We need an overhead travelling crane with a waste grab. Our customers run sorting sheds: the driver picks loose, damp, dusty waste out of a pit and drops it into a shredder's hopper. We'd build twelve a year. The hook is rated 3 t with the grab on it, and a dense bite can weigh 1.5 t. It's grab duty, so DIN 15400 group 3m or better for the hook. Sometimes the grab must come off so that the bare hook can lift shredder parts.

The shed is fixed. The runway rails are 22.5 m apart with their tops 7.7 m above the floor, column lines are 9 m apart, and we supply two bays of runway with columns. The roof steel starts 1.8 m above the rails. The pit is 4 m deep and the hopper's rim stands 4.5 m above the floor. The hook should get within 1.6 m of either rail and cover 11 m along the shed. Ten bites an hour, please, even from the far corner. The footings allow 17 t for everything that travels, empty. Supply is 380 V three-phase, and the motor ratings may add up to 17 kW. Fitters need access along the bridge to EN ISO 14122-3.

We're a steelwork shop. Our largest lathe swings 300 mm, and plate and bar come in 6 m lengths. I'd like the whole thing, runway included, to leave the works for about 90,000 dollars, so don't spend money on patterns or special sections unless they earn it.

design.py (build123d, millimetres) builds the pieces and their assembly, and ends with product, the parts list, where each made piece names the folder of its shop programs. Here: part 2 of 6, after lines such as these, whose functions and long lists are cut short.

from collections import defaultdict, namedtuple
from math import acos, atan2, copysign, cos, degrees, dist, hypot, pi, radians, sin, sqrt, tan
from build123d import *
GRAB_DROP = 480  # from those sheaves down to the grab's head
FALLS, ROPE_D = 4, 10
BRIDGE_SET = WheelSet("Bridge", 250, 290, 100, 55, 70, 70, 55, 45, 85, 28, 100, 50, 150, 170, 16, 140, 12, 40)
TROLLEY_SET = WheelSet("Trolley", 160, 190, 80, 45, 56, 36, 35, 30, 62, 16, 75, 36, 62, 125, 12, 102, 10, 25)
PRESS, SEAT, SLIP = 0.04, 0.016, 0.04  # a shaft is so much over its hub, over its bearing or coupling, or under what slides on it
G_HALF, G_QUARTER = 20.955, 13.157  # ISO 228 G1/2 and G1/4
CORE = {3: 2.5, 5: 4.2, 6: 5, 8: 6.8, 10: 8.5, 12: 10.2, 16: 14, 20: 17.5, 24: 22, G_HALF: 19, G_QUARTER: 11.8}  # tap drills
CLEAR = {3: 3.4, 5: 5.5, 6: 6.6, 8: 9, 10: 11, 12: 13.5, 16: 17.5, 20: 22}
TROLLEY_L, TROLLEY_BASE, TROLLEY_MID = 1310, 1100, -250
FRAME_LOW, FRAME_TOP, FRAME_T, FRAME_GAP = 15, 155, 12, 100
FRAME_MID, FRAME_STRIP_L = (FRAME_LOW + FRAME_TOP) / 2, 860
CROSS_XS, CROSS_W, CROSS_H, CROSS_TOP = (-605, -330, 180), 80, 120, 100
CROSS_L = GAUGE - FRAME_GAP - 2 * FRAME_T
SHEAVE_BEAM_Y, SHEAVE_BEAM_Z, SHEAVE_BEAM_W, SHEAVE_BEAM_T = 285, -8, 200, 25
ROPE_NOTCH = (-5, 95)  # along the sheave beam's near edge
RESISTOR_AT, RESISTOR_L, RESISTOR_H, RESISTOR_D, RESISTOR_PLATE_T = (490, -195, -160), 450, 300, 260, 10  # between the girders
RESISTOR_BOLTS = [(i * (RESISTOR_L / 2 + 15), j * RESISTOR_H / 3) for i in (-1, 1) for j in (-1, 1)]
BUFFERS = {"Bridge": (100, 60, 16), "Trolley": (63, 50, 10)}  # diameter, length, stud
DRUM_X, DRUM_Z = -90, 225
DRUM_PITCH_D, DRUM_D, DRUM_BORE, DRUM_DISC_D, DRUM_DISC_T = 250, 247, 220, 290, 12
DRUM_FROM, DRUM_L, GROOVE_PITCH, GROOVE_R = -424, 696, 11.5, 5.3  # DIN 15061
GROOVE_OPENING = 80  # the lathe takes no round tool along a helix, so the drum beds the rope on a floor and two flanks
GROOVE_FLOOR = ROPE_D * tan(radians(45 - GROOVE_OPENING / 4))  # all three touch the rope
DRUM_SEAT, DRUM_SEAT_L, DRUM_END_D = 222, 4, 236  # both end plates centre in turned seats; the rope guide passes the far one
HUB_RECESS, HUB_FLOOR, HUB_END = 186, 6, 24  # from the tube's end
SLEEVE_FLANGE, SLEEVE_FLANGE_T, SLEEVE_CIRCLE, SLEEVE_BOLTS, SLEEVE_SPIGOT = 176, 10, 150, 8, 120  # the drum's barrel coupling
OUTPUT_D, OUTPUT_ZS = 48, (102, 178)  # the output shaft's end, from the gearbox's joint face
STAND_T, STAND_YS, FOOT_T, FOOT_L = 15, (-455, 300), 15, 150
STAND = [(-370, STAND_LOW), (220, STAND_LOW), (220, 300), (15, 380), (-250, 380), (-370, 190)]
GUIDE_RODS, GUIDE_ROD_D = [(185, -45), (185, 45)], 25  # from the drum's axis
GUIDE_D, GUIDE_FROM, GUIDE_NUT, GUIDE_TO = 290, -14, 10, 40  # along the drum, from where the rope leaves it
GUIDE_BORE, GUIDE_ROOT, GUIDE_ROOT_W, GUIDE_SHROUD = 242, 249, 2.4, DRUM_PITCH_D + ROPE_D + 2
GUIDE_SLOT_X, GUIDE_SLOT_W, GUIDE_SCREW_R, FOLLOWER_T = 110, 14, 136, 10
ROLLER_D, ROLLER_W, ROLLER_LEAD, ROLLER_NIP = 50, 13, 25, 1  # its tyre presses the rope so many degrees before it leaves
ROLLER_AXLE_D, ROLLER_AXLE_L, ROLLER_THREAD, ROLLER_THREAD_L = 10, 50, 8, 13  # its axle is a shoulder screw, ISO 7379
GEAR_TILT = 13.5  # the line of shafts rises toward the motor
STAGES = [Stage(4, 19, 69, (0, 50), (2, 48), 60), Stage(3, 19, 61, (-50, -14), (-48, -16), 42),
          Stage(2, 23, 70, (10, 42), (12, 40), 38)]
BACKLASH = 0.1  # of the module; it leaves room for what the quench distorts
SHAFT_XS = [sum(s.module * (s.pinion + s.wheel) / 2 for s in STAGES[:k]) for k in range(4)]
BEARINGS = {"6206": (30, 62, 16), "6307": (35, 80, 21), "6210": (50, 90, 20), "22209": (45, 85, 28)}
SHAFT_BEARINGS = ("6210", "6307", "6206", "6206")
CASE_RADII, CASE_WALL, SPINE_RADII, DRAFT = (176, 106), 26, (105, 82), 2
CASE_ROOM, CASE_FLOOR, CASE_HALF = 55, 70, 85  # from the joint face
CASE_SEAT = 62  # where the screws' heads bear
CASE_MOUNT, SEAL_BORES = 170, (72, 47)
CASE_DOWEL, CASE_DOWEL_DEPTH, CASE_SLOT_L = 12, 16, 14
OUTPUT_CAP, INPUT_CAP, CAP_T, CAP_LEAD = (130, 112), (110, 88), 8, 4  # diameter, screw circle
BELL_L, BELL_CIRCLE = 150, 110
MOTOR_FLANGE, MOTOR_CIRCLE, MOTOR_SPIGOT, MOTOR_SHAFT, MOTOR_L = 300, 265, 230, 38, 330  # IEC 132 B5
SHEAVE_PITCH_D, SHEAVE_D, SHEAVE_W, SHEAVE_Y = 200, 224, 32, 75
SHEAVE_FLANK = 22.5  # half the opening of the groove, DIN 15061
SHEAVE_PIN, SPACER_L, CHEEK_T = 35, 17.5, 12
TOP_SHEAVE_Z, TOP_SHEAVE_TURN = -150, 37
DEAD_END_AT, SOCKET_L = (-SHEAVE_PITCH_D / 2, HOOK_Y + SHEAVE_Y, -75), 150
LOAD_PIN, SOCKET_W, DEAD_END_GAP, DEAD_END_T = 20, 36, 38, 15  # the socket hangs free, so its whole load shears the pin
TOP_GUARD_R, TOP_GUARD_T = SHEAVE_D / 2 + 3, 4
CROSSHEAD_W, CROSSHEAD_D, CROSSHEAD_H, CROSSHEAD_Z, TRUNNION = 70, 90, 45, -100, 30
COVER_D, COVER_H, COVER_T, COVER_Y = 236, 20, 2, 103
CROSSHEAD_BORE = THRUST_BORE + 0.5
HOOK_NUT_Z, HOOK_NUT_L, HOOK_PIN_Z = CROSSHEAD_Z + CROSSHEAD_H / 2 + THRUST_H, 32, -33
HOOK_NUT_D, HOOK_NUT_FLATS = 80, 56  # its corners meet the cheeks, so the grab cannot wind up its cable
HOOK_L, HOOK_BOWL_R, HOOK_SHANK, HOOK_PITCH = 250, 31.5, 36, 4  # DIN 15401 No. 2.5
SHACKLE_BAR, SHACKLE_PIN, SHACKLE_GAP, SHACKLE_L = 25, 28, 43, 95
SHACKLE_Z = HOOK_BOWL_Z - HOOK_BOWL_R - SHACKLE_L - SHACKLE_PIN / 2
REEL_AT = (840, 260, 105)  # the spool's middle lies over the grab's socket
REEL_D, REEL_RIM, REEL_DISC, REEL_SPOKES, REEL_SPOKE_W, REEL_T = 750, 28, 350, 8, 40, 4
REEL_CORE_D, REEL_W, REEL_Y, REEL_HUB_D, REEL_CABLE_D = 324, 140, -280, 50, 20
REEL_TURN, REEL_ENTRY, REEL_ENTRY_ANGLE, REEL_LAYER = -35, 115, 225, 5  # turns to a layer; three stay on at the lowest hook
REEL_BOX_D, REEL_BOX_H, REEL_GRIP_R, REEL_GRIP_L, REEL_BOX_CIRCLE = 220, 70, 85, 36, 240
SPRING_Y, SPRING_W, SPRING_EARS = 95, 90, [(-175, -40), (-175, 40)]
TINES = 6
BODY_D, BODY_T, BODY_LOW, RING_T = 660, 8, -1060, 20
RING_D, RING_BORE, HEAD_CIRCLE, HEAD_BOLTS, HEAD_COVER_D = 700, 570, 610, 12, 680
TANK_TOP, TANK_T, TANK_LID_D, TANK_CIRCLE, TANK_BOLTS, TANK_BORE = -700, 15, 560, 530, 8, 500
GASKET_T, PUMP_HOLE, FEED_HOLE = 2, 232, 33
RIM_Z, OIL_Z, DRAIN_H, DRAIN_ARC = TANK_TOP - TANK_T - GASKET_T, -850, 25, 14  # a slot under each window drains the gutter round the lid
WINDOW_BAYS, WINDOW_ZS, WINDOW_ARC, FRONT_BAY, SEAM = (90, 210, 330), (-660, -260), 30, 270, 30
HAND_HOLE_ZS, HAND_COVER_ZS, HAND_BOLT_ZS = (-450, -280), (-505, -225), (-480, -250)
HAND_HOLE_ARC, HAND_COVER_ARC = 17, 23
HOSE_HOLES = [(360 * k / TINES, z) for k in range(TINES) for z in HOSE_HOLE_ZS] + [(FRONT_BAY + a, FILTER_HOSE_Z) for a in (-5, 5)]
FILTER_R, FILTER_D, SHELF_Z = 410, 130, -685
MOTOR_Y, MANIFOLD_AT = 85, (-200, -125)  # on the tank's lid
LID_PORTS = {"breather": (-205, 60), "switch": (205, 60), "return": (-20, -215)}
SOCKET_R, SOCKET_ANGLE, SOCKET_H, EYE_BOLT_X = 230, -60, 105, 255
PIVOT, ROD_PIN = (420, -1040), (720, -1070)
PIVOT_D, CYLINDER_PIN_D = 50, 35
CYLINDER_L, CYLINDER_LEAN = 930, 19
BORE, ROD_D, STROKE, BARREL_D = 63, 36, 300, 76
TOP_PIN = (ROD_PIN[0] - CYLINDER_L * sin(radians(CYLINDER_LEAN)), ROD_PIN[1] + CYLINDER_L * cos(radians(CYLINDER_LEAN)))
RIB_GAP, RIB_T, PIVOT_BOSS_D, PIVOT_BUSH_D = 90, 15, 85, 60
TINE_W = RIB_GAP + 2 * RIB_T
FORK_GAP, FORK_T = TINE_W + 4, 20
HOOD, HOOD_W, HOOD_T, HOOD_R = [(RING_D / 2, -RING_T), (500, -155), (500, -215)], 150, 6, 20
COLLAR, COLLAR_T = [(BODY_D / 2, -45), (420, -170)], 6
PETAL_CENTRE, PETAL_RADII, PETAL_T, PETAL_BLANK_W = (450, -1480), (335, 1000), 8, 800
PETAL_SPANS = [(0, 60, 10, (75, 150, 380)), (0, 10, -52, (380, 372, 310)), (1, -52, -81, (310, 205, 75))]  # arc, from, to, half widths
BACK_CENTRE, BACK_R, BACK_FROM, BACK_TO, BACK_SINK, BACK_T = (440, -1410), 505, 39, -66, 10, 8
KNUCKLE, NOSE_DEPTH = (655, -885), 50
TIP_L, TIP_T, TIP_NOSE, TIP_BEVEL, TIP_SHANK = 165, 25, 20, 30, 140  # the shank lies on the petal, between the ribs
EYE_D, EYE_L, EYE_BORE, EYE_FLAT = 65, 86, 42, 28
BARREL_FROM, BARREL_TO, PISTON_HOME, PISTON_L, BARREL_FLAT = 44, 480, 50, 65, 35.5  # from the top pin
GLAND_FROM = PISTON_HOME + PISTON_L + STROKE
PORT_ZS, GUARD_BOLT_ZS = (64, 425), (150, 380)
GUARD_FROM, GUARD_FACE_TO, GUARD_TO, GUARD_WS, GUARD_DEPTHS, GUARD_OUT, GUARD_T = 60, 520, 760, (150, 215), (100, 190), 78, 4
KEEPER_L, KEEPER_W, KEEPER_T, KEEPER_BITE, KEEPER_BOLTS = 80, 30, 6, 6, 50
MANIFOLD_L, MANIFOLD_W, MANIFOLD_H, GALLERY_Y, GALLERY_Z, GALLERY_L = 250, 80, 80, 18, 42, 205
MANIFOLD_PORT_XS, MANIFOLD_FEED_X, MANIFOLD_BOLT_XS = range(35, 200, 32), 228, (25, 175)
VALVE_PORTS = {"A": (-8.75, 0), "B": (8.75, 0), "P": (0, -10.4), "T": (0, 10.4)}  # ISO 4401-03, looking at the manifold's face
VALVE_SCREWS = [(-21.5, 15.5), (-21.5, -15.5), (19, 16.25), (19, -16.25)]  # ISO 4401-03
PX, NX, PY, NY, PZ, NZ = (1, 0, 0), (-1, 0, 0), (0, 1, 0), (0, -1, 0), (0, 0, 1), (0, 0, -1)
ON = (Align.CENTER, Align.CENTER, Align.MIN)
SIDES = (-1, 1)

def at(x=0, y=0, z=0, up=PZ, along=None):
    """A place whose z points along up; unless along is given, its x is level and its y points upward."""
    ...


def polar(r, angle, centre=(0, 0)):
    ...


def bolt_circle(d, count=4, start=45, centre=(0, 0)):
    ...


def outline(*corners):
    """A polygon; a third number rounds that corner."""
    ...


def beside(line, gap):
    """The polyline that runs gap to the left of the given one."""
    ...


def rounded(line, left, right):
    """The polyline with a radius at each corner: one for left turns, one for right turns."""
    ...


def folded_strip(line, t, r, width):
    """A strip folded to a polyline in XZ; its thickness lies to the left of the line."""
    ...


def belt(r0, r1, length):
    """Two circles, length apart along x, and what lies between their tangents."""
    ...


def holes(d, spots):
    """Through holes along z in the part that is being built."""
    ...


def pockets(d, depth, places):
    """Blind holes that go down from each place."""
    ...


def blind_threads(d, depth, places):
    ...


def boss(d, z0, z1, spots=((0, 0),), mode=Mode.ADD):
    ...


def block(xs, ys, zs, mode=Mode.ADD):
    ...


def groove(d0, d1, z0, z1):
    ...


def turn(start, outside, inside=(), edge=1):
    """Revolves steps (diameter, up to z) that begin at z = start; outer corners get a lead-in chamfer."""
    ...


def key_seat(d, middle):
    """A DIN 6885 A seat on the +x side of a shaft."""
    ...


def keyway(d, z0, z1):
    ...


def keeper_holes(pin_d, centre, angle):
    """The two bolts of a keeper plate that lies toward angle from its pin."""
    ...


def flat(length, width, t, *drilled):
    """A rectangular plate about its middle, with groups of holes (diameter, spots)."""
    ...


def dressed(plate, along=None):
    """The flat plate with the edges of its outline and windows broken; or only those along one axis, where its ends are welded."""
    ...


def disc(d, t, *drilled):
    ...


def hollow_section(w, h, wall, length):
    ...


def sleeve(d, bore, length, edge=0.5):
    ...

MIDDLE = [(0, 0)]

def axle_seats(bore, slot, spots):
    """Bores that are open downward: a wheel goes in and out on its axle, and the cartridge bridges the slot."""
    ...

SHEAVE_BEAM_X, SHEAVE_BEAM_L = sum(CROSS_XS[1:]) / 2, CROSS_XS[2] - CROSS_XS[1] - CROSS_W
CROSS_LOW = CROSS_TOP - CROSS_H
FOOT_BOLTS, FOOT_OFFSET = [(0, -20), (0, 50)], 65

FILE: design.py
def trolley_side_plate(bore):
    size = TROLLEY_SET
    axles = [(s * TROLLEY_BASE / 2, size.tread / 2 - FRAME_MID) for s in SIDES]
    bolts = [p for centre in axles for p in bolt_circle(size.circle, centre=centre)]
    with BuildPart() as plate:
        add(flat(TROLLEY_L, FRAME_TOP - FRAME_LOW, FRAME_T, (size.bolt, bolts)))
        axle_seats(bore, size.slot, axles)
    return plate.part


def make_trolley_side_plate():
    return trolley_side_plate(TROLLEY_SET.spigot)


def make_trolley_strip():
    return flat(FRAME_STRIP_L, FRAME_GAP, 8)


def make_trolley_end():
    return flat(FRAME_GAP + 4 * FRAME_T, FRAME_TOP - FRAME_LOW, FRAME_T, (BUFFERS["Trolley"][2], MIDDLE))


def make_cross_member():
    return hollow_section(CROSS_W, CROSS_H, 6, CROSS_L)


def make_sheave_beam():
    """The slanting rope from the drum walks into the notch, beside the hanger, as the hook reaches the top."""
    (x0, x1), edge = [x - SHEAVE_BEAM_X for x in ROPE_NOTCH], -SHEAVE_BEAM_W / 2
    with BuildPart() as plate:
        with BuildSketch():
            Rectangle(SHEAVE_BEAM_L, SHEAVE_BEAM_W)
            add(outline((x0, edge), (x1, edge), (x1, edge + (x1 - x0) * tan(radians(TOP_SHEAVE_TURN)), 20)), mode=Mode.SUBTRACT)
        extrude(amount=SHEAVE_BEAM_T)
    return plate.part


def make_hoist_pad():
    return flat(CROSS_W - 24, FOOT_L, FOOT_T, (12, FOOT_BOLTS))


def make_sheave_hanger():
    top = SHEAVE_BEAM_Z - TOP_SHEAVE_Z
    with BuildPart() as plate:
        extrude(outline((-45, -45, 40), (45, -45, 40), (45, 50), (30, top), (-30, top), (-45, 50)), CHEEK_T)
        holes(SHEAVE_PIN, MIDDLE)
        holes(10, keeper_holes(SHEAVE_PIN, (0, 0), 90))
    return plate.part


def make_top_rope_guard():
    r, outside = TOP_GUARD_R, TOP_GUARD_R + TOP_GUARD_T
    with BuildPart() as strip:
        revolve(Plane.XZ * outline((r, 0), (outside, 0), (outside, HANGER_GAP), (r, HANGER_GAP)), Axis.Z, 180)
    return strip.part


def make_dead_end_lug():
    top = SHEAVE_BEAM_Z - DEAD_END_AT[2]
    with BuildPart() as lug:
        extrude(outline((-42, -28, 24), (42, -28, 24), (42, top), (-42, top)), DEAD_END_T)
        holes(LOAD_PIN, MIDDLE)
        holes(10, keeper_holes(LOAD_PIN, (0, 0), 90))
    return lug.part


def make_resistor_bracket():
    """It also shields the reel from the resistor's heat."""
    root, z, end = CROSS_XS[2] + CROSS_W / 2 - RESISTOR_AT[0], RESISTOR_AT[2], RESISTOR_L / 2 + 35
    with BuildPart() as plate:
        extrude(outline((root, -RESISTOR_H / 2, 20), (end, -RESISTOR_H / 2, 20), (end, RESISTOR_H / 2, 20), (root + 150, RESISTOR_H / 2),
                        (root, CROSS_TOP - 12 - z)), RESISTOR_PLATE_T)
        holes(8, RESISTOR_BOLTS)
    return plate.part


def make_reel_bracket():
    root, z = CROSS_XS[2] + CROSS_W / 2 - REEL_AT[0], REEL_AT[2]
    with BuildPart() as plate:
        extrude(outline((root, CROSS_LOW + 12 - z), (70, -70, 40), (70, 70, 40), (-220, 70), (root, CROSS_TOP - 12 - z)), FRAME_T)
        holes(TROLLEY_SET.spigot, MIDDLE)
        holes(10, bolt_circle(TROLLEY_SET.circle) + SPRING_EARS)
    return plate.part


# ---- Hoist stands and drum; the stands are drawn about the drum's axis

CASE_BOLTS, CASE_PINS = bolt_circle(CASE_MOUNT), bolt_circle(CASE_MOUNT, 2, 90)
SLEEVE_SPOTS = bolt_circle(SLEEVE_CIRCLE, SLEEVE_BOLTS, 180 / SLEEVE_BOLTS)
SWITCH_FEET = [(s * 110, 0) for s in SIDES]
ROD_L = STAND_YS[1] - STAND_YS[0] - STAND_T
ROPE_CLAMPS = [at(*polar(DRUM_D / 2, a), GROOVE_PITCH * (1 + a / 360), (*polar(1, a), 0)) for a in (-45, -15)]


def on_stand(spots):
    """Places on the gear case, as the stand sees them."""
    return [polar(hypot(x, y), 180 - GEAR_TILT - degrees(atan2(y, x))) for x, y in spots]


def stand_plate():
    corners = [(x - DRUM_X, z - DRUM_Z) for x, z in STAND]
    low = corners[0][1]
    with BuildPart() as plate:
        extrude(outline(corners[0], (-170, low), (-110, -140), (110, -140), (170, low), *corners[1:]), STAND_T)
        holes(CLEAR[12], GUIDE_RODS)
    return plate.part


def make_gear_stand():
    with BuildPart() as plate:
        add(stand_plate())
        holes(90, MIDDLE)
        holes(CLEAR[12], on_stand(CASE_BOLTS))
        holes(CASE_DOWEL, on_stand(CASE_PINS))
        with Locations(*[at(x, y, 0, NZ) for x, y in on_stand(CASE_BOLTS)]):
            CounterSinkHole(CLEAR[12] / 2, 13.5, counter_sink_angle=90)
    return plate.part


def make_drum_stand():
    with BuildPart() as plate:
        add(stand_plate())
        holes(BRIDGE_SET.spigot, MIDDLE)
        holes(BRIDGE_SET.bolt, bolt_circle(BRIDGE_SET.circle))
        holes(8, SWITCH_FEET)
    return plate.part


def make_stand_foot():
    return flat(CROSS_W, FOOT_L, FOOT_T, (CLEAR[12], FOOT_BOLTS))


def helical_cut(section, laps):
    """Cuts a right-hand groove at the drum's pitch; its section lies in XZ."""
    with BuildPart() as lap:
        with BuildLine() as path:
            Helix(GROOVE_PITCH, GROOVE_PITCH, DRUM_PITCH_D / 2)
        sweep(Plane.XZ * section, path=path.line, is_frenet=True)
    for first in range(3):
        with Locations(*[(0, 0, k * GROOVE_PITCH) for k in laps[first::3]]):
            add(lap.part, mode=Mode.SUBTRACT, clean=False)


def make_drum_tube():
    """One right-hand groove runs from end to end."""
    root, half, flare = (DRUM_PITCH_D - ROPE_D) / 2, GROOVE_FLOOR / 2, 3.8 * tan(radians(GROOVE_OPENING / 2))
    section = outline((root, -half), (root + 3.8, -half - flare), (root + 3.8, half + flare), (root, half))
    with BuildPart() as tube:
        Cylinder(DRUM_D / 2, DRUM_L, align=ON, rotation=(0, 0, 90))
        holes(DRUM_BORE, MIDDLE)
        pockets(DRUM_SEAT, DRUM_SEAT_L + 0.5, [at(up=NZ), at(z=DRUM_L)])
        helical_cut(section, range(-1, int(DRUM_L / GROOVE_PITCH) + 1))
        pockets(10, 20, ROPE_CLAMPS)
    return tube.part


def make_drum_disc():
    with BuildPart() as plate:
        turn(-DRUM_SEAT_L, [(DRUM_SEAT - 2 * SLIP, 0), (DRUM_END_D, DRUM_DISC_T)], [(80 + 2 * SLIP, DRUM_DISC_T)], 0.5)
        holes(20, [(75, 0)])  # vents the drum as it is welded
    return plate.part


def make_drum_hub():
    """The drum's flange and end plate; the coupling's sleeve is bolted into its recess."""
    with BuildPart() as hub:
        turn(-DRUM_DISC_T, [(DRUM_DISC_D, 0), (DRUM_SEAT - 2 * SLIP, DRUM_SEAT_L), (DRUM_BORE - 10, HUB_END)],
             [(HUB_RECESS, HUB_FLOOR), (SLEEVE_SPIGOT, HUB_END)], 0.5)
        holes(10, SLEEVE_SPOTS)
    return hub.part


def make_drum_journal():
    """Starts 6 inside the disc's inner face; its tail drives the geared limit switch."""
    shoulder = STAND_YS[1] + STAND_T - BRIDGE_SET.ring - DRUM_FROM - DRUM_L
    with BuildPart() as stub:
        turn(-10, [(80, DRUM_DISC_T), (56, shoulder), (BRIDGE_SET.journal + SEAT, shoulder + 30), (12, shoulder + 80)], edge=0.5)
        block((4, 7), (-7, 7), (shoulder + 55, shoulder + 80), Mode.SUBTRACT)
    return stub.part


def make_guide_rod():
    with BuildPart() as rod:
        turn(0, [(GUIDE_ROD_D - 0.2, ROD_L)], edge=0.5)
        blind_threads(12, 25, [at(z=ROD_L), at(up=NZ)])
    return rod.part


ROLLER_AT = polar((DRUM_PITCH_D + ROPE_D + ROLLER_D) / 2 - ROLLER_NIP, -ROLLER_LEAD)
GUIDE_SCREWS = [polar(GUIDE_SCREW_R, s * 15) for s in SIDES]


def guide_blank(bore):
    with BuildPart() as ring:
        turn(GUIDE_FROM, [(GUIDE_D, GUIDE_TO)], [(GUIDE_SHROUD, GUIDE_NUT), (bore, GUIDE_TO)], 0)
        chamfer([edge for edge in ring.edges().filter_by(GeomType.CIRCLE) if edge.radius > GUIDE_SCREW_R], 1)
    return ring.part


def make_rope_guide():
    """A nut that runs in the drum's empty groove; its shroud keeps the last turn down all round, and the rope leaves by its slot."""
    root, half, depth = GUIDE_ROOT / 2, GUIDE_ROOT_W / 2, (GUIDE_ROOT - GUIDE_BORE) / 2 + 0.5
    mouth = half + depth * tan(radians(30))
    with BuildPart() as guide:
        add(guide_blank(GUIDE_BORE), rotation=(0, 0, 90))
        helical_cut(outline((root - depth, -mouth), (root, -half), (root, half), (root - depth, mouth)), [k - 0.5 for k in range(5)])
        block((GUIDE_SLOT_X, GUIDE_D), (-GUIDE_D, GUIDE_D), (-GUIDE_SLOT_W / 2, GUIDE_SLOT_W / 2), Mode.SUBTRACT)
        blind_threads(6, 13, [at(*spot, GUIDE_TO) for spot in GUIDE_SCREWS])
    return guide.part


def make_guide_follower():
    """Keeps the guide from turning; its slots let the guide centre itself on the drum."""
    with BuildPart() as plate:
        with BuildSketch():
            add(outline((105, -88, 5), (165, -88, 20), (212, -68, 20), (212, 72, 20), (112, 72, 5), (112, 0), (105, 0)))
            Circle(DRUM_PITCH_D / 2, mode=Mode.SUBTRACT)
            with Locations(*GUIDE_RODS):
                SlotOverall(GUIDE_ROD_D + 1, GUIDE_ROD_D + 0.3, mode=Mode.SUBTRACT)
        extrude(amount=FOLLOWER_T)
        holes(CLEAR[6], GUIDE_SCREWS)
        holes(ROLLER_THREAD, [ROLLER_AT])
    return plate.part


# ---- Hoist gearbox: the joint face is z = 0, the drum lies toward +z

def case_rim(fractions):
    """Places in the middle of the case's wall, by their share of the way round."""
    line = belt(*[r - CASE_WALL / 2 for r in CASE_RADII], SHAFT_XS[3]).wire()
    start = line.param_at_point((CASE_WALL / 2 - CASE_RADII[0], 0, 0))
    return [(round(p.X, 1), round(p.Y, 1)) for p in [line @ ((start + f) % 1) for f in fractions]]


CASE_SCREWS, CASE_DOWELS = case_rim([(k + 0.5) / 10 for k in range(10)]), case_rim([0, 0.5])
LEVEL_PLUG, VENT_PLUG, DRAIN_PLUG = (105, 5), (250, -55), polar(131, 90 + GEAR_TILT)  # the highest wheel dips 13 into the oil
DRAIN_SEAT, END_FLOAT = CASE_FLOOR - 2, 0.2


def case_level(radii, z, inset):
    return Plane.XY.offset(z) * belt(*[r - inset for r in radii], SHAFT_XS[3])


def case_shell(stock=0):
    """The outside of a half; stock is what its two faces lose in machining."""
    with BuildPart() as shell:
        loft([case_level(CASE_RADII, z, z * tan(radians(DRAFT))) for z in (-stock, CASE_FLOOR)], ruled=True)
        fillet(shell.edges().group_by(Axis.Z)[-1], 4)
        loft([case_level(SPINE_RADII, z, (z - CASE_HALF) * 0.5) for z in (CASE_FLOOR, CASE_HALF + stock)], ruled=True)
    return shell.part


def case_room(stock=0):
    with BuildPart() as room:
        loft([case_level(CASE_RADII, z, CASE_WALL + z * tan(radians(DRAFT))) for z in (-stock, CASE_ROOM)], ruled=True)
        fillet(room.edges().group_by(Axis.Z)[-1], 5)
    return room.part


def make_gear_case():
    """The half on the stand; the shafts leave it through lip seals."""
    with BuildPart() as case:
        add(case_shell())
        add(case_room(), mode=Mode.SUBTRACT)
        for x, size, seal in zip(SHAFT_XS, SHAFT_BEARINGS, (SEAL_BORES[0], 0, 0, SEAL_BORES[1])):
            _, outside, width = BEARINGS[size]
            pockets(outside, CASE_ROOM + width, [at(x, 0, 0, NZ)])
            pockets(seal or outside - 10, CASE_HALF if seal else CASE_ROOM + width + 1.5, [at(x, 0, 0, NZ)])
        holes(CORE[8], CASE_SCREWS)
        pockets(8, 22, [at(x, y, 0, NZ) for x, y in CASE_SCREWS])
        pockets(CASE_DOWEL, CASE_DOWEL_DEPTH, [at(x, y, 0, NZ) for x, y in CASE_DOWELS] + [at(x, y, CASE_HALF) for x, y in CASE_PINS])
        blind_threads(12, 18, [at(x, y, CASE_HALF) for x, y in CASE_BOLTS])
        blind_threads(10, 18, [at(x, y, CASE_HALF) for x, y in bolt_circle(BELL_CIRCLE, centre=(SHAFT_XS[3], 0))])
    return case.part


def make_gear_cover():
    """The outer half, from the same pattern."""
    with BuildPart() as case:
        add(case_shell())
        add(case_room(), mode=Mode.SUBTRACT)
        for x, size, cap in zip(SHAFT_XS, SHAFT_BEARINGS, (OUTPUT_CAP, 0, 0, INPUT_CAP)):
            _, outside, width = BEARINGS[size]
            pockets(outside, CASE_HALF if cap else CASE_ROOM + width + END_FLOAT, [at(x, 0, 0, NZ)])
            if cap:
                pockets(outside + 2, CAP_LEAD, [at(x, 0, CASE_HALF)])
                blind_threads(6, 14, [at(*p, CASE_HALF) for p in bolt_circle(cap[1], centre=(x, 0))])
            else:
                pockets(outside - 10, CASE_ROOM + width + END_FLOAT + 1.5, [at(x, 0, 0, NZ)])
        holes(CLEAR[8], CASE_SCREWS)
        pockets(15, CASE_HALF - CASE_SEAT, [at(x, y, CASE_HALF) for x, y in CASE_SCREWS])
        with BuildSketch():  # one dowel places the cover; the other, in a slot that points at the first, only clocks it
            with Locations(CASE_DOWELS[0]):
                Circle(CASE_DOWEL / 2)
            with Locations(CASE_DOWELS[1]):
                SlotOverall(CASE_SLOT_L, CASE_DOWEL)
        extrude(amount=CASE_DOWEL_DEPTH, mode=Mode.SUBTRACT)
        holes(G_HALF, [LEVEL_PLUG, VENT_PLUG, DRAIN_PLUG])
        pockets(34, CASE_FLOOR - DRAIN_SEAT, [at(*DRAIN_PLUG, CASE_FLOOR)])
    return case.part


def bearing_cap(cap, size):
    _, outside, width = BEARINGS[size]
    reach = CASE_HALF - CASE_ROOM - width - END_FLOAT
    with BuildPart() as part:
        turn(-reach, [(outside - 0.1, 0), (cap[0], CAP_T)], [(outside - 10, 3 - reach), (0, CAP_T)])
        holes(CLEAR[6], bolt_circle(cap[1]))
    return part.part


def make_output_cap():
    return bearing_cap(OUTPUT_CAP, SHAFT_BEARINGS[0])


def make_input_cap():
    return bearing_cap(INPUT_CAP, SHAFT_BEARINGS[3])


def tooth_gaps(module, teeth):
    """The gaps between 20 degree involute teeth, with a tooth on +x."""
    pitch = module * teeth / 2
    base, root, tip = pitch * cos(radians(20)), pitch - 1.25 * module, pitch + 1.2 * module

    def half_gap(r):
        roll = acos(min(base / r, 1))
        return degrees((pi + BACKLASH) * module / (4 * pitch) + tan(roll) - roll - tan(radians(20)) + radians(20))

    foot = max(base, root)
    radii = [foot + (tip - foot) * (k / 5) ** 1.5 for k in range(6)]
    with BuildSketch() as gap:
        with BuildLine():
            for s in SIDES:
                Spline(*[polar(r, s * half_gap(r)) for r in radii])
                if foot > root:
                    Line(polar(root, s * half_gap(foot)), polar(foot, s * half_gap(foot)))
            for r in (root, tip):
                Line(polar(r, -half_gap(r)), polar(r, half_gap(r)))
        make_face()
        fillet(gap.vertices().sort_by(Axis.X)[:2], (0.45 if teeth < 30 else 0.35) * module)
    with BuildSketch() as gaps:
        with PolarLocations(0, teeth, 180 / teeth):
            add(gap.sketch)
    return gaps.sketch


def pinion_teeth(stage):
    z0, z1 = stage.pinion_z
    extrude(Plane.XY.offset(z0) * tooth_gaps(stage.module, stage.pinion), z1 - z0, mode=Mode.SUBTRACT)


def tip_d(module, teeth):
    return module * (teeth + 2)


def gear_wheel(stage, toothed=True):
    z0, z1 = stage.wheel_z
    with BuildPart() as gear:
        with BuildSketch(Plane.XY.offset(z0)):
            Circle(tip_d(stage.module, stage.wheel) / 2)
            Circle(stage.bore / 2, mode=Mode.SUBTRACT)
            if toothed:
                add(tooth_gaps(stage.module, stage.wheel), mode=Mode.SUBTRACT)
        extrude(amount=z1 - z0)
        chamfer([edge for edge in gear.edges() if abs(edge.length - pi * stage.bore) < 0.1], 0.5)
        keyway(stage.bore, z0, z1)
    return gear.part


def make_output_wheel():
    return gear_wheel(STAGES[0])


def make_second_wheel():
    return gear_wheel(STAGES[1])


def make_first_wheel():
    return gear_wheel(STAGES[2])


DRUM_KEY_Z, COUPLING_KEY_Z = sum(OUTPUT_ZS) / 2, 115


def make_output_shaft():
    stage = STAGES[0]
    with BuildPart() as shaft:
        turn(-75, [(50 + SEAT, -CASE_ROOM), (60, -8), (70, stage.wheel_z[0]), (stage.bore + PRESS, CASE_ROOM),
                   (50 + SEAT, OUTPUT_ZS[0]), (OUTPUT_D + SEAT, OUTPUT_ZS[1])], edge=0.5)
        key_seat(stage.bore, sum(stage.wheel_z) / 2)
        key_seat(OUTPUT_D, DRUM_KEY_Z)
        blind_threads(16, 30, [at(z=OUTPUT_ZS[1])])  # draws the coupling's hub on, past the bearings
    return shaft.part


def make_third_pinion():
    own, carried = STAGES[0], STAGES[1]
    with BuildPart() as shaft:
        turn(-76, [(35 + SEAT, -CASE_ROOM), (carried.bore + PRESS, carried.wheel_z[1]), (50, own.pinion_z[0]),
                   (tip_d(own.module, own.pinion), own.pinion_z[1]), (44, CASE_ROOM), (35 + SEAT, 76)], edge=0.5)
        pinion_teeth(own)
        key_seat(carried.bore, sum(carried.wheel_z) / 2)
    return shaft.part


def make_second_pinion():
    own, carried = STAGES[1], STAGES[2]
    with BuildPart() as shaft:
        turn(-71, [(30 + SEAT, -CASE_ROOM), (38, own.pinion_z[0]), (tip_d(own.module, own.pinion), own.pinion_z[1]),
                   (44, carried.wheel_z[0]), (carried.bore + PRESS, CASE_ROOM), (30 + SEAT, 71)], edge=0.5)
        pinion_teeth(own)
        key_seat(carried.bore, sum(carried.wheel_z) / 2)
    return shaft.part


def make_input_pinion():
    own = STAGES[2]
    with BuildPart() as shaft:
        turn(-71, [(30 + SEAT, -CASE_ROOM), (36, own.pinion_z[0]), (tip_d(own.module, own.pinion), own.pinion_z[1]),
                   (36, CASE_ROOM), (30 + SEAT, 93), (28 + SEAT, 138)], edge=0.5)
        pinion_teeth(own)
        key_seat(28, COUPLING_KEY_Z)
    return shaft.part

# ---- Sheaves and hook block

CIRCLIP_Z = (BEARINGS["6307"][2] / 2, BEARINGS["6307"][2] / 2 + 2.65)  # DIN 472, 80 x 2.5
GUARD_STRIP_W, GUARD_STRIP_ARC = 30, 220


def sheave_blank():
    _, seat, width = BEARINGS["6307"]
    with BuildPart() as blank:
        turn(-SHEAVE_W / 2, [(SHEAVE_D, SHEAVE_W / 2)], [(seat - 8, -width / 2), (seat - SEAT, SHEAVE_W / 2)], 0.5)  # N7: the outer ring turns under the load
        groove(seat - 1, 83.5, *CIRCLIP_Z)
    return blank.part


def make_sheave():
    centre = (SHEAVE_PITCH_D / 2 + GROOVE_R - ROPE_D / 2, 0)
    low, high = [polar(GROOVE_R, s * (90 + SHEAVE_FLANK), centre) for s in SIDES]
    with BuildPart() as sheave:
        add(sheave_blank())
        with BuildSketch(Plane.XZ):
            with BuildLine():
                ThreePointArc(low, polar(GROOVE_R, 180, centre), high)
                Polyline(high, polar(20, SHEAVE_FLANK, high), polar(20, -SHEAVE_FLANK, low), low)
            make_face()
        revolve(axis=Axis.Z, mode=Mode.SUBTRACT)
    return sheave.part


def make_sheave_spacer():
    return sleeve(45, SHEAVE_PIN + 0.2, SPACER_L)


def kept_pin(d, grip):
    """A pin across a fork that is grip wide; a keeper plate sits in its slot."""
    with BuildPart() as pin:
        turn(-grip / 2 - 3, [(d - 0.05, grip / 2 + 16)], edge=2)
        block((d / 2 - KEEPER_BITE, d), (-d, d), (grip / 2 - 0.5, grip / 2 + KEEPER_T + 0.5), Mode.SUBTRACT)
    return pin.part


HANGER_GAP = BEARINGS["6307"][2] + 2 * SPACER_L + 1


def make_top_sheave_pin():
    return kept_pin(SHEAVE_PIN, HANGER_GAP + 2 * CHEEK_T)


def make_block_pin():
    end = COVER_Y - 0.5
    with BuildPart() as pin:
        turn(-end, [(SHEAVE_PIN, -CROSSHEAD_W / 2), (45, CROSSHEAD_W / 2), (SHEAVE_PIN, end)])
        blind_threads(16, 30, [at(z=end), at(z=-end, up=NZ)])
    return pin.part


def make_block_cheek():
    with BuildPart() as cheek:
        extrude(belt(42, 35, -CROSSHEAD_Z), CHEEK_T)
        holes(SHEAVE_PIN, MIDDLE)
        holes(TRUNNION, [(-CROSSHEAD_Z, 0)])
    return cheek.part


def make_crosshead():
    half = CROSSHEAD_W / 2
    with BuildPart() as head:
        turn(-half - CHEEK_T, [(TRUNNION + PRESS, -half), (CROSSHEAD_D, half), (TRUNNION + PRESS, half + CHEEK_T)])
        for s in SIDES:
            block((s * CROSSHEAD_H / 2, s * CROSSHEAD_D), (-CROSSHEAD_D, CROSSHEAD_D), (-half, half), Mode.SUBTRACT)
        holes(CROSSHEAD_BORE, [at(up=PX)])
    return head.part


def make_hook_nut():
    with BuildPart() as nut:
        turn(0, [(HOOK_NUT_D, HOOK_NUT_L)], [(HOOK_SHANK, HOOK_NUT_L)], 0.5)
        block((-HOOK_NUT_D, HOOK_NUT_D), (-HOOK_NUT_FLATS / 2, HOOK_NUT_FLATS / 2), (0, HOOK_NUT_L), Mode.INTERSECT)
        holes(6, [at(0, 0, HOOK_PIN_Z - HOOK_NUT_Z, PY)])
    return nut.part


COVER_LINE = [(9, 0), (45, 0), (COVER_D / 2 - COVER_T, 8), (COVER_D / 2 - COVER_T, COVER_H)]


def make_sheave_cover():
    with BuildPart() as dish:
        revolve(Plane.XZ * outline(*rounded(COVER_LINE, 5, 5), *rounded(beside(COVER_LINE, -COVER_T), 5 + COVER_T, 5)[::-1]), Axis.Z)
    return dish.part


def make_rope_guard():
    r = COVER_D / 2
    with BuildPart() as strip:
        revolve(Plane.XZ * outline((r, 0), (r + COVER_T, 0), (r + COVER_T, GUARD_STRIP_W), (r, GUARD_STRIP_W)), Axis.Z, GUARD_STRIP_ARC)
    return strip.part


# ---- Cable reel; z runs along its shaft, away from the walkway

REEL_BOX_SCREWS = bolt_circle(REEL_BOX_CIRCLE, 4, 0)


def make_reel_flange():
    with BuildPart() as flange:
        with BuildSketch():
            Circle(REEL_D / 2)
            with BuildSketch(mode=Mode.SUBTRACT) as windows:
                Circle(REEL_D / 2 - REEL_RIM)
                Circle(REEL_DISC / 2, mode=Mode.SUBTRACT)
                with PolarLocations(REEL_D / 4, REEL_SPOKES):
                    Rectangle(REEL_D / 2, REEL_SPOKE_W, mode=Mode.SUBTRACT)
                fillet(windows.vertices(), 12)
            with BuildSketch(mode=Mode.SUBTRACT) as eyes:
                Circle(REEL_DISC / 2 - 40)
                Circle(REEL_HUB_D, mode=Mode.SUBTRACT)
                with PolarLocations(REEL_D / 4, 4):
                    Rectangle(REEL_D / 2, 24, mode=Mode.SUBTRACT)
                fillet(eyes.vertices(), 8)
        extrude(amount=REEL_T)
        holes(REEL_HUB_D + 0.4, MIDDLE)
        holes(5, REEL_BOX_SCREWS)
    return dressed(flange.part)


def make_reel_core():
    with BuildPart() as core:
        r, w = REEL_CORE_D / 2, REEL_W - 2 * REEL_T
        revolve(Plane.XZ * outline((-r, 0), (REEL_T - r, 0), (REEL_T - r, w), (-r, w)), Axis.Z, 359.9)
        pockets(30, 20, [at(REEL_CORE_D / 2, 0, REEL_ENTRY - REEL_T, PX)])
    return core.part


def make_reel_hub():
    with BuildPart() as hub:
        turn(-10, [(REEL_HUB_D, REEL_W + 10)], [(25, REEL_W + 10)])
        keyway(25, -10, REEL_W + 10)
        pockets(8, 16, [at(-REEL_HUB_D / 2, 0, REEL_W / 2, NX)])
    return hub.part


REEL_KEY_ZS = (REEL_Y + REEL_W / 2, SPRING_Y + SPRING_W / 2, SPRING_Y + SPRING_W + 30)  # reel, spring, slip ring
REEL_SHAFT_END = SPRING_Y + SPRING_W + 60


def make_reel_shaft():  # hollow, for the grab's leads
    size = TROLLEY_SET
    inner = size.face - size.ring
    with BuildPart() as shaft:
        turn(REEL_Y - 10, [(25 - SLIP, REEL_Y + REEL_W + 10), (size.journal + SEAT, -inner), (size.seat, inner),
                           (size.journal + SEAT, SPRING_Y), (25 - SLIP, REEL_SHAFT_END)], [(12, REEL_SHAFT_END)], 0.5)
        for z in REEL_KEY_ZS:
            key_seat(25, z)
    return shaft.part


# ---- Grab body

def shell_patch(r0, r1, zs, arc, corner):
    """A rounded window from radius r0 to r1 on +x, whose sides point at the axis."""
    with BuildPart() as patch:
        for r in (r0, r1):
            with BuildSketch(Plane.YZ.offset(r)):
                with Locations((0, sum(zs) / 2)):
                    RectangleRounded(2 * r * tan(radians(arc / 2)), zs[1] - zs[0], corner)
        loft(ruled=True)
    return patch.part


def radial(r, angle, z):
    return at(*polar(r, angle), z, (*polar(1, angle), 0))


def make_grab_shell():
    r = BODY_D / 2
    with BuildPart() as shell:
        wall = outline((r - BODY_T, BODY_LOW), (r, BODY_LOW), (r, -RING_T), (r - BODY_T, -RING_T))
        revolve(Plane.XZ.rotated((0, 0, SEAM)) * wall, Axis.Z, 359.9)
        for bay in WINDOW_BAYS:
            add(shell_patch(r - 25, r + 2, WINDOW_ZS, WINDOW_ARC, 30), rotation=(0, 0, bay), mode=Mode.SUBTRACT)
            add(shell_patch(r - 25, r + 2, (RIM_Z, RIM_Z + DRAIN_H), DRAIN_ARC, 10), rotation=(0, 0, bay), mode=Mode.SUBTRACT)
        add(shell_patch(r - 25, r + 2, HAND_HOLE_ZS, HAND_HOLE_ARC, 30), rotation=(0, 0, FRONT_BAY), mode=Mode.SUBTRACT)
        pockets(8, 20, [radial(r + 1, FRONT_BAY, z) for z in HAND_BOLT_ZS])
        pockets(40, 20, [radial(r + 1, *spot) for spot in HOSE_HOLES])
    return shell.part


def make_hand_cover():
    r = BODY_D / 2
    with BuildPart() as cover:
        wall = outline((r, BODY_LOW), (r + 3, BODY_LOW), (r + 3, 0), (r, 0))
        revolve(Plane.XZ.rotated((0, 0, -30)) * wall, Axis.Z, 60)
        add(shell_patch(r - 15, r + 5, HAND_COVER_ZS, HAND_COVER_ARC, 55), mode=Mode.INTERSECT)
        pockets(CLEAR[8], 20, [radial(r + 5, 0, z) for z in HAND_BOLT_ZS])
    return cover.part


HEAD_SPOTS, TANK_SPOTS = bolt_circle(HEAD_CIRCLE, HEAD_BOLTS, 15), bolt_circle(TANK_CIRCLE, TANK_BOLTS, 22.5)
SOCKET_AT = polar(SOCKET_R, SOCKET_ANGLE)
SOCKET_SCREWS = bolt_circle(80, 2, SOCKET_ANGLE + 90, SOCKET_AT)


def make_head_ring():
    return disc(RING_D, RING_T, (RING_BORE, MIDDLE), (16, HEAD_SPOTS))


def make_head_cover():
    return disc(HEAD_COVER_D, RING_T, (CLEAR[16], HEAD_SPOTS), (44, [SOCKET_AT]), (6, SOCKET_SCREWS), (16, bolt_circle(2 * EYE_BOLT_X, 2, -30)))


def make_grab_eye():
    hole = GRAB_DROP + SHACKLE_Z - RING_T - 0.5
    with BuildPart() as eye:
        extrude(outline((-110, 0), (110, 0), (110, 15), (30, hole + 42, 30), (-30, hole + 42, 30), (-110, 15)), 40)
        holes(SHACKLE_PIN + 1, [(0, hole)])
    return eye.part


def make_tank_floor():
    return disc(BODY_D - 2 * BODY_T, TANK_T, (G_HALF, MIDDLE))


def make_tank_rim():
    return disc(BODY_D - 2 * BODY_T, TANK_T, (TANK_BORE, MIDDLE), (10, TANK_SPOTS))


def make_tank_gasket():
    return disc(TANK_LID_D, GASKET_T, (TANK_BORE, MIDDLE), (CLEAR[10], TANK_SPOTS))


def make_bell_gasket():
    return disc(MOTOR_FLANGE, GASKET_T, (PUMP_HOLE, MIDDLE), (CLEAR[12], bolt_circle(MOTOR_CIRCLE)))


def make_manifold_gasket():
    middle = MANIFOLD_L / 2
    return flat(MANIFOLD_L, MANIFOLD_W, GASKET_T, (FEED_HOLE, [(MANIFOLD_FEED_X - middle, 0)]), (CLEAR[10], [(x - middle, 0) for x in MANIFOLD_BOLT_XS]))


def make_tank_lid():
    x, y = MANIFOLD_AT
    return disc(TANK_LID_D, TANK_T, (PUMP_HOLE, [(0, MOTOR_Y)]), (12, bolt_circle(MOTOR_CIRCLE, centre=(0, MOTOR_Y))),
                (CLEAR[10], TANK_SPOTS + [(x + dx, y) for dx in MANIFOLD_BOLT_XS]), (FEED_HOLE, [(x + MANIFOLD_FEED_X, y)]), (G_HALF, LID_PORTS.values()))


def make_cylinder_lug():
    root = sqrt(BODY_D ** 2 - RIB_GAP ** 2) / 2
    with BuildPart() as lug:
        extrude(outline((root, -RING_T), *rounded(HOOD, HOOD_R, HOOD_R), (root, -340)), RIB_T)
        holes(CYLINDER_PIN_D, [TOP_PIN])
        holes(10, keeper_holes(CYLINDER_PIN_D, TOP_PIN, -90))
    return lug.part


def make_tine_lug():
    root = sqrt(BODY_D ** 2 - FORK_GAP ** 2) / 2
    x, z = PIVOT
    with BuildPart() as lug:
        extrude(outline((root, z + 260), (root, BODY_LOW), (240, BODY_LOW), (270, z - 65), (x + 65, z - 65, 55), (x + 65, z + 50, 55)), FORK_T)
        holes(PIVOT_D, [PIVOT])
        holes(10, keeper_holes(PIVOT_D, PIVOT, 90))
    return lug.part


def make_hood():
    start = polar(12, degrees(atan2(HOOD[1][1] - HOOD[0][1], HOOD[1][0] - HOOD[0][0])), HOOD[0])
    return folded_strip([start, *HOOD[1:]], HOOD_T, HOOD_R, HOOD_W)


def make_collar_plate():
    """Closes the shoulder between two pairs of cylinder lugs."""
    half = radians(180 / TINES)
    top, low = [r * tan(half) - TINE_W / 2 / cos(half) for r, _ in COLLAR]
    with BuildPart() as plate:
        extrude(outline((0, -top), (dist(*COLLAR), -low), (dist(*COLLAR), low), (0, top)), COLLAR_T)
    return plate.part


def make_filter_shelf():
    with BuildPart() as shelf:
        extrude(outline((280, -115), (FILTER_R + 85, -115, 50), (FILTER_R + 85, 115, 50), (280, 115)), 8)
        holes(BODY_D, MIDDLE)
        holes(FILTER_D + 2, [(FILTER_R, 0)])
        holes(8, bolt_circle(170, 2, 90, (FILTER_R, 0)))
    return shelf.part


def make_manifold():
    """Gallery A feeds the six piston sides and gallery B the six rod sides; P comes from below, T leaves upward."""
    with BuildPart() as body:
        block((0, MANIFOLD_L), (-MANIFOLD_W / 2, MANIFOLD_W / 2), (0, MANIFOLD_H))
        for size, mouth, depth in MANIFOLD_PORTS:
            pockets(size, 14, [mouth])
            drilled(CORE[size], depth, mouth)
        for mouth, depth in VALVE_WAYS:
            drilled(6, depth, mouth)
        for d, depth, mouth in MANIFOLD_THREADS:
            pockets(d, depth, [mouth])
            drilled(CORE[d], depth + d / 2, mouth)
    return body.part


def drilled(d, depth, mouth):
    """A blind hole that ends in the drill's point."""
    with BuildPart() as tool:
        revolve(Plane.XZ * outline((0, 0), (d / 2, 0), (d / 2, -depth), (0, -depth - 0.3 * d)), Axis.Z)
    add(mouth * tool.part, mode=Mode.SUBTRACT)


MANIFOLD_PORTS = [*[(G_HALF, at(0, s * GALLERY_Y, GALLERY_Z, NX), GALLERY_L) for s in SIDES],
                  *[(G_QUARTER, at(x, s * (GALLERY_Y + 2), MANIFOLD_H), 35) for s in SIDES for x in MANIFOLD_PORT_XS],
                  (G_HALF, at(MANIFOLD_FEED_X, 0, MANIFOLD_H), 26), (G_HALF, at(MANIFOLD_FEED_X, 0, 0, NZ), 30)]
VALVE_WAYS = [(at(MANIFOLD_L, y, GALLERY_Z + z, PX), 52 if port in "AB" else 22) for port, (y, z) in VALVE_PORTS.items()]
MANIFOLD_THREADS = [*[(5, 10, at(MANIFOLD_L, y, GALLERY_Z + z, PX)) for y, z in VALVE_SCREWS], *[(10, 18, at(x, 0, 0, NZ)) for x in MANIFOLD_BOLT_XS]]


# ---- Tines, drawn shut, about the grab's axis

PETAL_CENTRES = (PETAL_CENTRE, polar(PETAL_RADII[0] - PETAL_RADII[1], PETAL_SPANS[2][1], PETAL_CENTRE))
PETAL_ARCS = [(PETAL_CENTRES[0], PETAL_RADII[0], PETAL_SPANS[0][1], PETAL_SPANS[1][2]), (PETAL_CENTRES[1], PETAL_RADII[1], *PETAL_SPANS[2][1:3])]
NOSE_ANGLE, WAIST_ANGLE = PETAL_SPANS[2][2], PETAL_SPANS[0][2]
NOSE = polar(PETAL_RADII[1], NOSE_ANGLE, PETAL_CENTRES[1])
TIP_SEAT = NOSE_ANGLE + degrees(TIP_SHANK / 2 / PETAL_RADII[1])


def back_arcs():
    """The rib's back: a round shoulder, and a flatter arc that runs on from it to the nose."""
    start, end = polar(BACK_R, BACK_TO, BACK_CENTRE), polar(NOSE_DEPTH, NOSE_ANGLE, NOSE)
    half = (BACK_TO - 90 - degrees(atan2(end[1] - start[1], end[0] - start[0]))) % 360
    r = dist(start, end) / 2 / sin(radians(half))
    return [(BACK_CENTRE, BACK_R, BACK_FROM, BACK_TO), (polar(-r, BACK_TO, start), r, BACK_TO, BACK_TO - 2 * half)]


def arc_band(arcs, inner, outer):
    """The strip between two offsets of a chain of arcs (centre, radius, from, to)."""
    with BuildSketch() as band:
        with BuildLine():
            for centre, r, a, b in arcs:
                for gap in (inner, outer):
                    ThreePointArc(*[polar(r + gap, angle, centre) for angle in (a, (a + b) / 2, b)])
            for (centre, r, *_), angle in ((arcs[0], arcs[0][2]), (arcs[-1], arcs[-1][3])):
                Line(polar(r + inner, angle, centre), polar(r + outer, angle, centre))
        make_face()
    return band.sketch


def make_tine_rib():
    with BuildPart() as rib:
        with BuildSketch() as side:
            with BuildLine():
                for centre, r, a, b in PETAL_ARCS + back_arcs():
                    ThreePointArc(*[polar(r, angle, centre) for angle in (a, (a + b) / 2, b)])
                Line(NOSE, polar(NOSE_DEPTH, NOSE_ANGLE, NOSE))
                heel = ThreePointArc(*[polar(70, angle, PIVOT) for angle in (110, 180, 250)])
                Polyline(heel @ 0, KNUCKLE, polar(BACK_R, BACK_FROM, BACK_CENTRE))
                Line(heel @ 1, polar(PETAL_RADII[0], PETAL_SPANS[0][1], PETAL_CENTRE))
            make_face()
            fillet(side.vertices().sort_by_distance((*KNUCKLE, 0))[0], 90)
        extrude(amount=RIB_T)
        holes(PIVOT_BOSS_D + 0.4, [PIVOT])
        holes(CYLINDER_PIN_D, [ROD_PIN])
        holes(10, keeper_holes(CYLINDER_PIN_D, ROD_PIN, 180))
    return dressed(rib.part)


def petal_half(widths, f):
    """The half width at share f of a span, on the parabola through its three given ones."""
    return widths[0] * (1 - f) * (1 - 2 * f) + 4 * widths[1] * f * (1 - f) + widths[2] * f * (2 * f - 1)


def make_petal():
    """Rolled to two radii; it flares from the rib to its waist and narrows to the tip."""
    with BuildPart() as petal:
        extrude(Plane.XZ * arc_band(PETAL_ARCS, -PETAL_T, 0), PETAL_BLANK_W / 2, both=True)
        for arc, a, b, widths in PETAL_SPANS:
            with BuildPart(mode=Mode.PRIVATE) as offcut:
                for k in range(5):
                    angle, half = a + (b - a) * k / 4, petal_half(widths, k / 4)
                    (x, z), (dx, dz) = polar(PETAL_RADII[arc] - PETAL_T / 2, angle, PETAL_CENTRES[arc]), polar(1, angle - 90)
                    with BuildSketch(Plane((x, half + PETAL_BLANK_W / 4, z), x_dir=PY, z_dir=(dx, 0, dz))):
                        Rectangle(PETAL_BLANK_W / 2, 2 * PETAL_T)
                loft()
            add(offcut.part, mode=Mode.SUBTRACT)
            mirror(offcut.part, Plane.XZ, mode=Mode.SUBTRACT)
    return petal.part


def make_tine_back():
    shoulder, run = back_arcs()
    with BuildPart() as strip:
        extrude(Plane.XZ * arc_band([(*shoulder[:2], BACK_FROM - 6, BACK_TO), run], -BACK_SINK - BACK_T, -BACK_SINK), RIB_GAP / 2, both=True)
    return strip.part


def make_petal_gusset():
    reach = PETAL_SPANS[0][3][2] - TINE_W / 2 - 10
    with BuildPart() as gusset:
        extrude(outline((0, 0), (135, 0), (135, 10), (10, reach), (0, reach)), PETAL_T)
    return gusset.part


def make_tine_tip():
    rise, side = tan(radians(TIP_BEVEL)), [(-TIP_SHANK, RIB_GAP / 2), (0, RIB_GAP / 2), (TIP_L, TIP_NOSE / 2)]
    with BuildPart() as tip:
        extrude(outline(*[(x, -y) for x, y in side], *side[::-1]), TIP_T)
        extrude(Plane.XZ * outline((TIP_L, 3), (TIP_L, 3 + 50 * rise), (TIP_L - 50, 3 + 50 * rise)), TINE_W, both=True, mode=Mode.SUBTRACT)
    return tip.part


def make_pivot_boss():
    return sleeve(PIVOT_BOSS_D, PIVOT_BUSH_D, FORK_GAP - 1, 1)


def make_pivot_bush():
    return sleeve(PIVOT_BUSH_D + 0.09, PIVOT_D + 0.15, 50, 1)  # its bore closes by 0.09 as it is pressed in


def greased_pin(d, grip):
    """Grease goes in at the plain end and comes out in the middle."""
    with BuildPart() as pin:
        add(kept_pin(d, grip))
        end = at(z=-grip / 2 - 3, up=NZ)
        pockets(8, 11, [end])
        drilled(CORE[8], grip / 2 + 8, end)
        drilled(4, d / 2, at(d / 2, up=PX))
    return pin.part


def make_pivot_pin():
    return greased_pin(PIVOT_D, FORK_GAP + 2 * FORK_T)


def make_cylinder_pin():
    return greased_pin(CYLINDER_PIN_D, TINE_W)


def make_keeper():
    return flat(KEEPER_W, KEEPER_L, KEEPER_T, (CLEAR[10], bolt_circle(KEEPER_BOLTS, 2, 90)))


# ---- Cylinders: z runs from the top pin down the rod, +x faces outward

GLAND_THREAD, GLAND_THREAD_L, ROD_THREAD, ROD_THREAD_L = 68, 24, 24, 36  # M68 x 1.5, M24 x 2
PISTON_SEAL_Z, PISTON_SCREW_Z, O_RING_Z, ROD_SEAL_Z, WIPER_Z = 40, 56, 28, 35, 73
WIPER_LIP = 41.5  # ISO 6195-A: the housing is open outward, and the wiper's lip stands out of it


def make_cylinder_eye():
    with BuildPart() as eye:
        turn(-EYE_L / 2, [(EYE_D, EYE_L / 2)], [(EYE_BORE, EYE_L / 2)])
        block((EYE_FLAT, EYE_D), (-EYE_D, EYE_D), (-EYE_L, EYE_L), Mode.SUBTRACT)
    return eye.part


def make_eye_bush():
    return sleeve(EYE_BORE + 0.08, CYLINDER_PIN_D + 0.15, EYE_L - 2)  # its bore closes by 0.08 as it is pressed in


def make_cylinder_base():
    with BuildPart() as base:
        turn(EYE_FLAT, [(BARREL_D, BARREL_FROM), (BORE - 0.2, PISTON_HOME)])
    return base.part


def make_barrel():
    step = BARREL_TO - GLAND_THREAD_L - 4
    with BuildPart() as tube:
        turn(BARREL_FROM, [(BARREL_D, BARREL_TO)], [(BORE, step), (GLAND_THREAD, BARREL_TO)], 0)
        groove(BORE, GLAND_THREAD + 0.5, step, step + 4)
        revolve(Plane.XZ * outline((BORE / 2, step - 4), (BORE / 2 + 1.5, step), (BORE / 2, step)), Axis.Z, mode=Mode.SUBTRACT)  # leads the seals in
        for s, zs in ((-1, PORT_ZS), (1, GUARD_BOLT_ZS)):
            for z in zs:
                block((s * BARREL_FLAT, s * BARREL_D), (-30, 30), (z - 16, z + 16), Mode.SUBTRACT)
        pockets(8, 10, [at(-BARREL_FLAT, 0, z, NX) for z in PORT_ZS])
    return tube.part


def make_port_boss():
    return sleeve(25, G_QUARTER, 20, 0)


def make_guard_boss():
    return sleeve(25, 12, GUARD_OUT - GUARD_T - BARREL_FLAT, 0)


def make_cylinder_gland():  # its nose is the piston's stop
    mouth = BARREL_TO - GLAND_FROM
    with BuildPart() as gland:
        turn(0, [(48, 20), (BORE - 0.1, mouth - GLAND_THREAD_L + 2), (GLAND_THREAD, mouth), (BARREL_D, mouth + 15)],
             [(ROD_D + 0.1, WIPER_Z), (WIPER_LIP, mouth + 15)], 0.8)
        groove(58.2, BORE, O_RING_Z - 2, O_RING_Z + 2)
        groove(GLAND_THREAD - 2.4, GLAND_THREAD + 1, mouth - 4, mouth)
        groove(ROD_D, 44, ROD_SEAL_Z, ROD_SEAL_Z + 7)
        groove(ROD_D, 44, WIPER_Z, WIPER_Z + 5)
        for spot in bolt_circle(60, 2, 90):
            drilled(6, 6, at(*spot, mouth + 15))  # for a pin spanner
    return gland.part


def make_piston():
    """Its thread is blind, so no oil passes the seal by; a set screw on the rod's side locks it."""
    with BuildPart() as piston:
        turn(0, [(45, 22), (BORE - 0.1, PISTON_L)])
        groove(52, BORE, PISTON_SEAL_Z, PISTON_SEAL_Z + 8)
        blind_threads(ROD_THREAD, ROD_THREAD_L + 4, [at(z=PISTON_L)])
        pockets(6, BORE / 2 - 8, [at(BORE / 2, 0, PISTON_SCREW_Z, PX)])
    return piston.part


def make_piston_rod():
    with BuildPart() as rod:
        turn(-ROD_THREAD_L, [(ROD_THREAD, 0), (ROD_D, CYLINDER_L - EYE_FLAT - GLAND_FROM)])
        groove(ROD_THREAD - 3, ROD_THREAD + 1, -5, 0)
    return rod.part


def make_cylinder_guard():
    """A tapered channel; its cheeks run on past its face, and the tine's knuckle rises between them."""
    (w0, w1), (d0, d1) = GUARD_WS, GUARD_DEPTHS
    with BuildPart() as guard:
        for inset, mode in ((0, Mode.ADD), (GUARD_T, Mode.SUBTRACT)):
            edge = beside([(GUARD_FROM - 10, -w0 / 2), (GUARD_TO + 10, -w1 / 2)], inset)
            with BuildPart(mode=mode) as trough:
                extrude(Plane.XY.offset(inset) * outline(*edge, *[(x, -y) for x, y in edge[::-1]]), d1 + 10)
                fillet(trough.edges().group_by(Axis.Z)[0].sort_by(SortBy.LENGTH)[-2:], 6 + GUARD_T - inset)
        side = outline((GUARD_FROM, -5), (GUARD_FACE_TO, -5), (GUARD_FACE_TO, 14), (GUARD_TO, 14, 45), (GUARD_TO, d1, 70), (GUARD_FROM, d0, 15))
        extrude(Plane.XZ * side, w1, both=True, mode=Mode.INTERSECT)
        holes(80, [at(GUARD_TO - 85, 0, GUARD_OUT + 10, PY)])
        holes(CLEAR[12], [(x, 0) for x in GUARD_BOLT_ZS])
    return guard.part


# ---- Bought parts, to their catalogue sizes

HEX = {6: (10, 4), 8: (13, 5.3), 10: (16, 6.4), 12: (18, 7.5), 16: (24, 10), 20: (30, 12.5)}  # ISO 4017: across flats, height


def hexagon(flats, z0, z1, mode=Mode.ADD):
    with BuildSketch(Plane.XY.offset(z0)) as shape:
        RegularPolygon(flats / 2, 6, major_radius=False)
    extrude(shape.sketch, z1 - z0, mode=mode)


def hex_bolt(d, length):
    with BuildPart() as bolt:
        turn(-length, [(d, 1)], edge=0.6)
        hexagon(HEX[d][0], 0, HEX[d][1])
    return bolt.part


def cap_screw(d, length):
    with BuildPart() as screw:
        boss(d, -length, 0)
        boss({5: 8.5, 6: 10, 8: 13}[d], 0, d)
        hexagon({5: 4, 6: 5, 8: 6}[d], 0.45 * d, d, Mode.SUBTRACT)
    return screw.part


def pan_screw(d, length):
    head, height = {3: (5.6, 2.4), 5: (9.5, 3.7)}[d]
    with BuildPart() as screw:
        revolve(Plane.XZ * outline((0, -length), (d / 2, -length), (d / 2, 0), (head / 2, 0), (head / 2, height / 2), (0.3 * head, height), (0, height)), Axis.Z)
    return screw.part


def countersunk_screw(d, length):
    with BuildPart() as screw:
        revolve(Plane.XZ * outline((0, -length), (d / 2, -length), (d / 2, -0.62 * d), (1.12 * d, 0), (0, 0)), Axis.Z)
        hexagon(8, -5, 0, Mode.SUBTRACT)
    return screw.part


def set_screw(d, length):
    with BuildPart() as screw:
        turn(-length, [(d, 0)], edge=0.6)
        hexagon(d / 2, -3.9, 0, Mode.SUBTRACT)
    return screw.part


def nut(d, flats, height):
    with BuildPart() as part:
        hexagon(flats, 0, height)
        holes(d, MIDDLE)
    return part.part


def dowel(d, length):
    with BuildPart() as pin:
        turn(0, [(d, length)], edge=d / 10)
    return pin.part
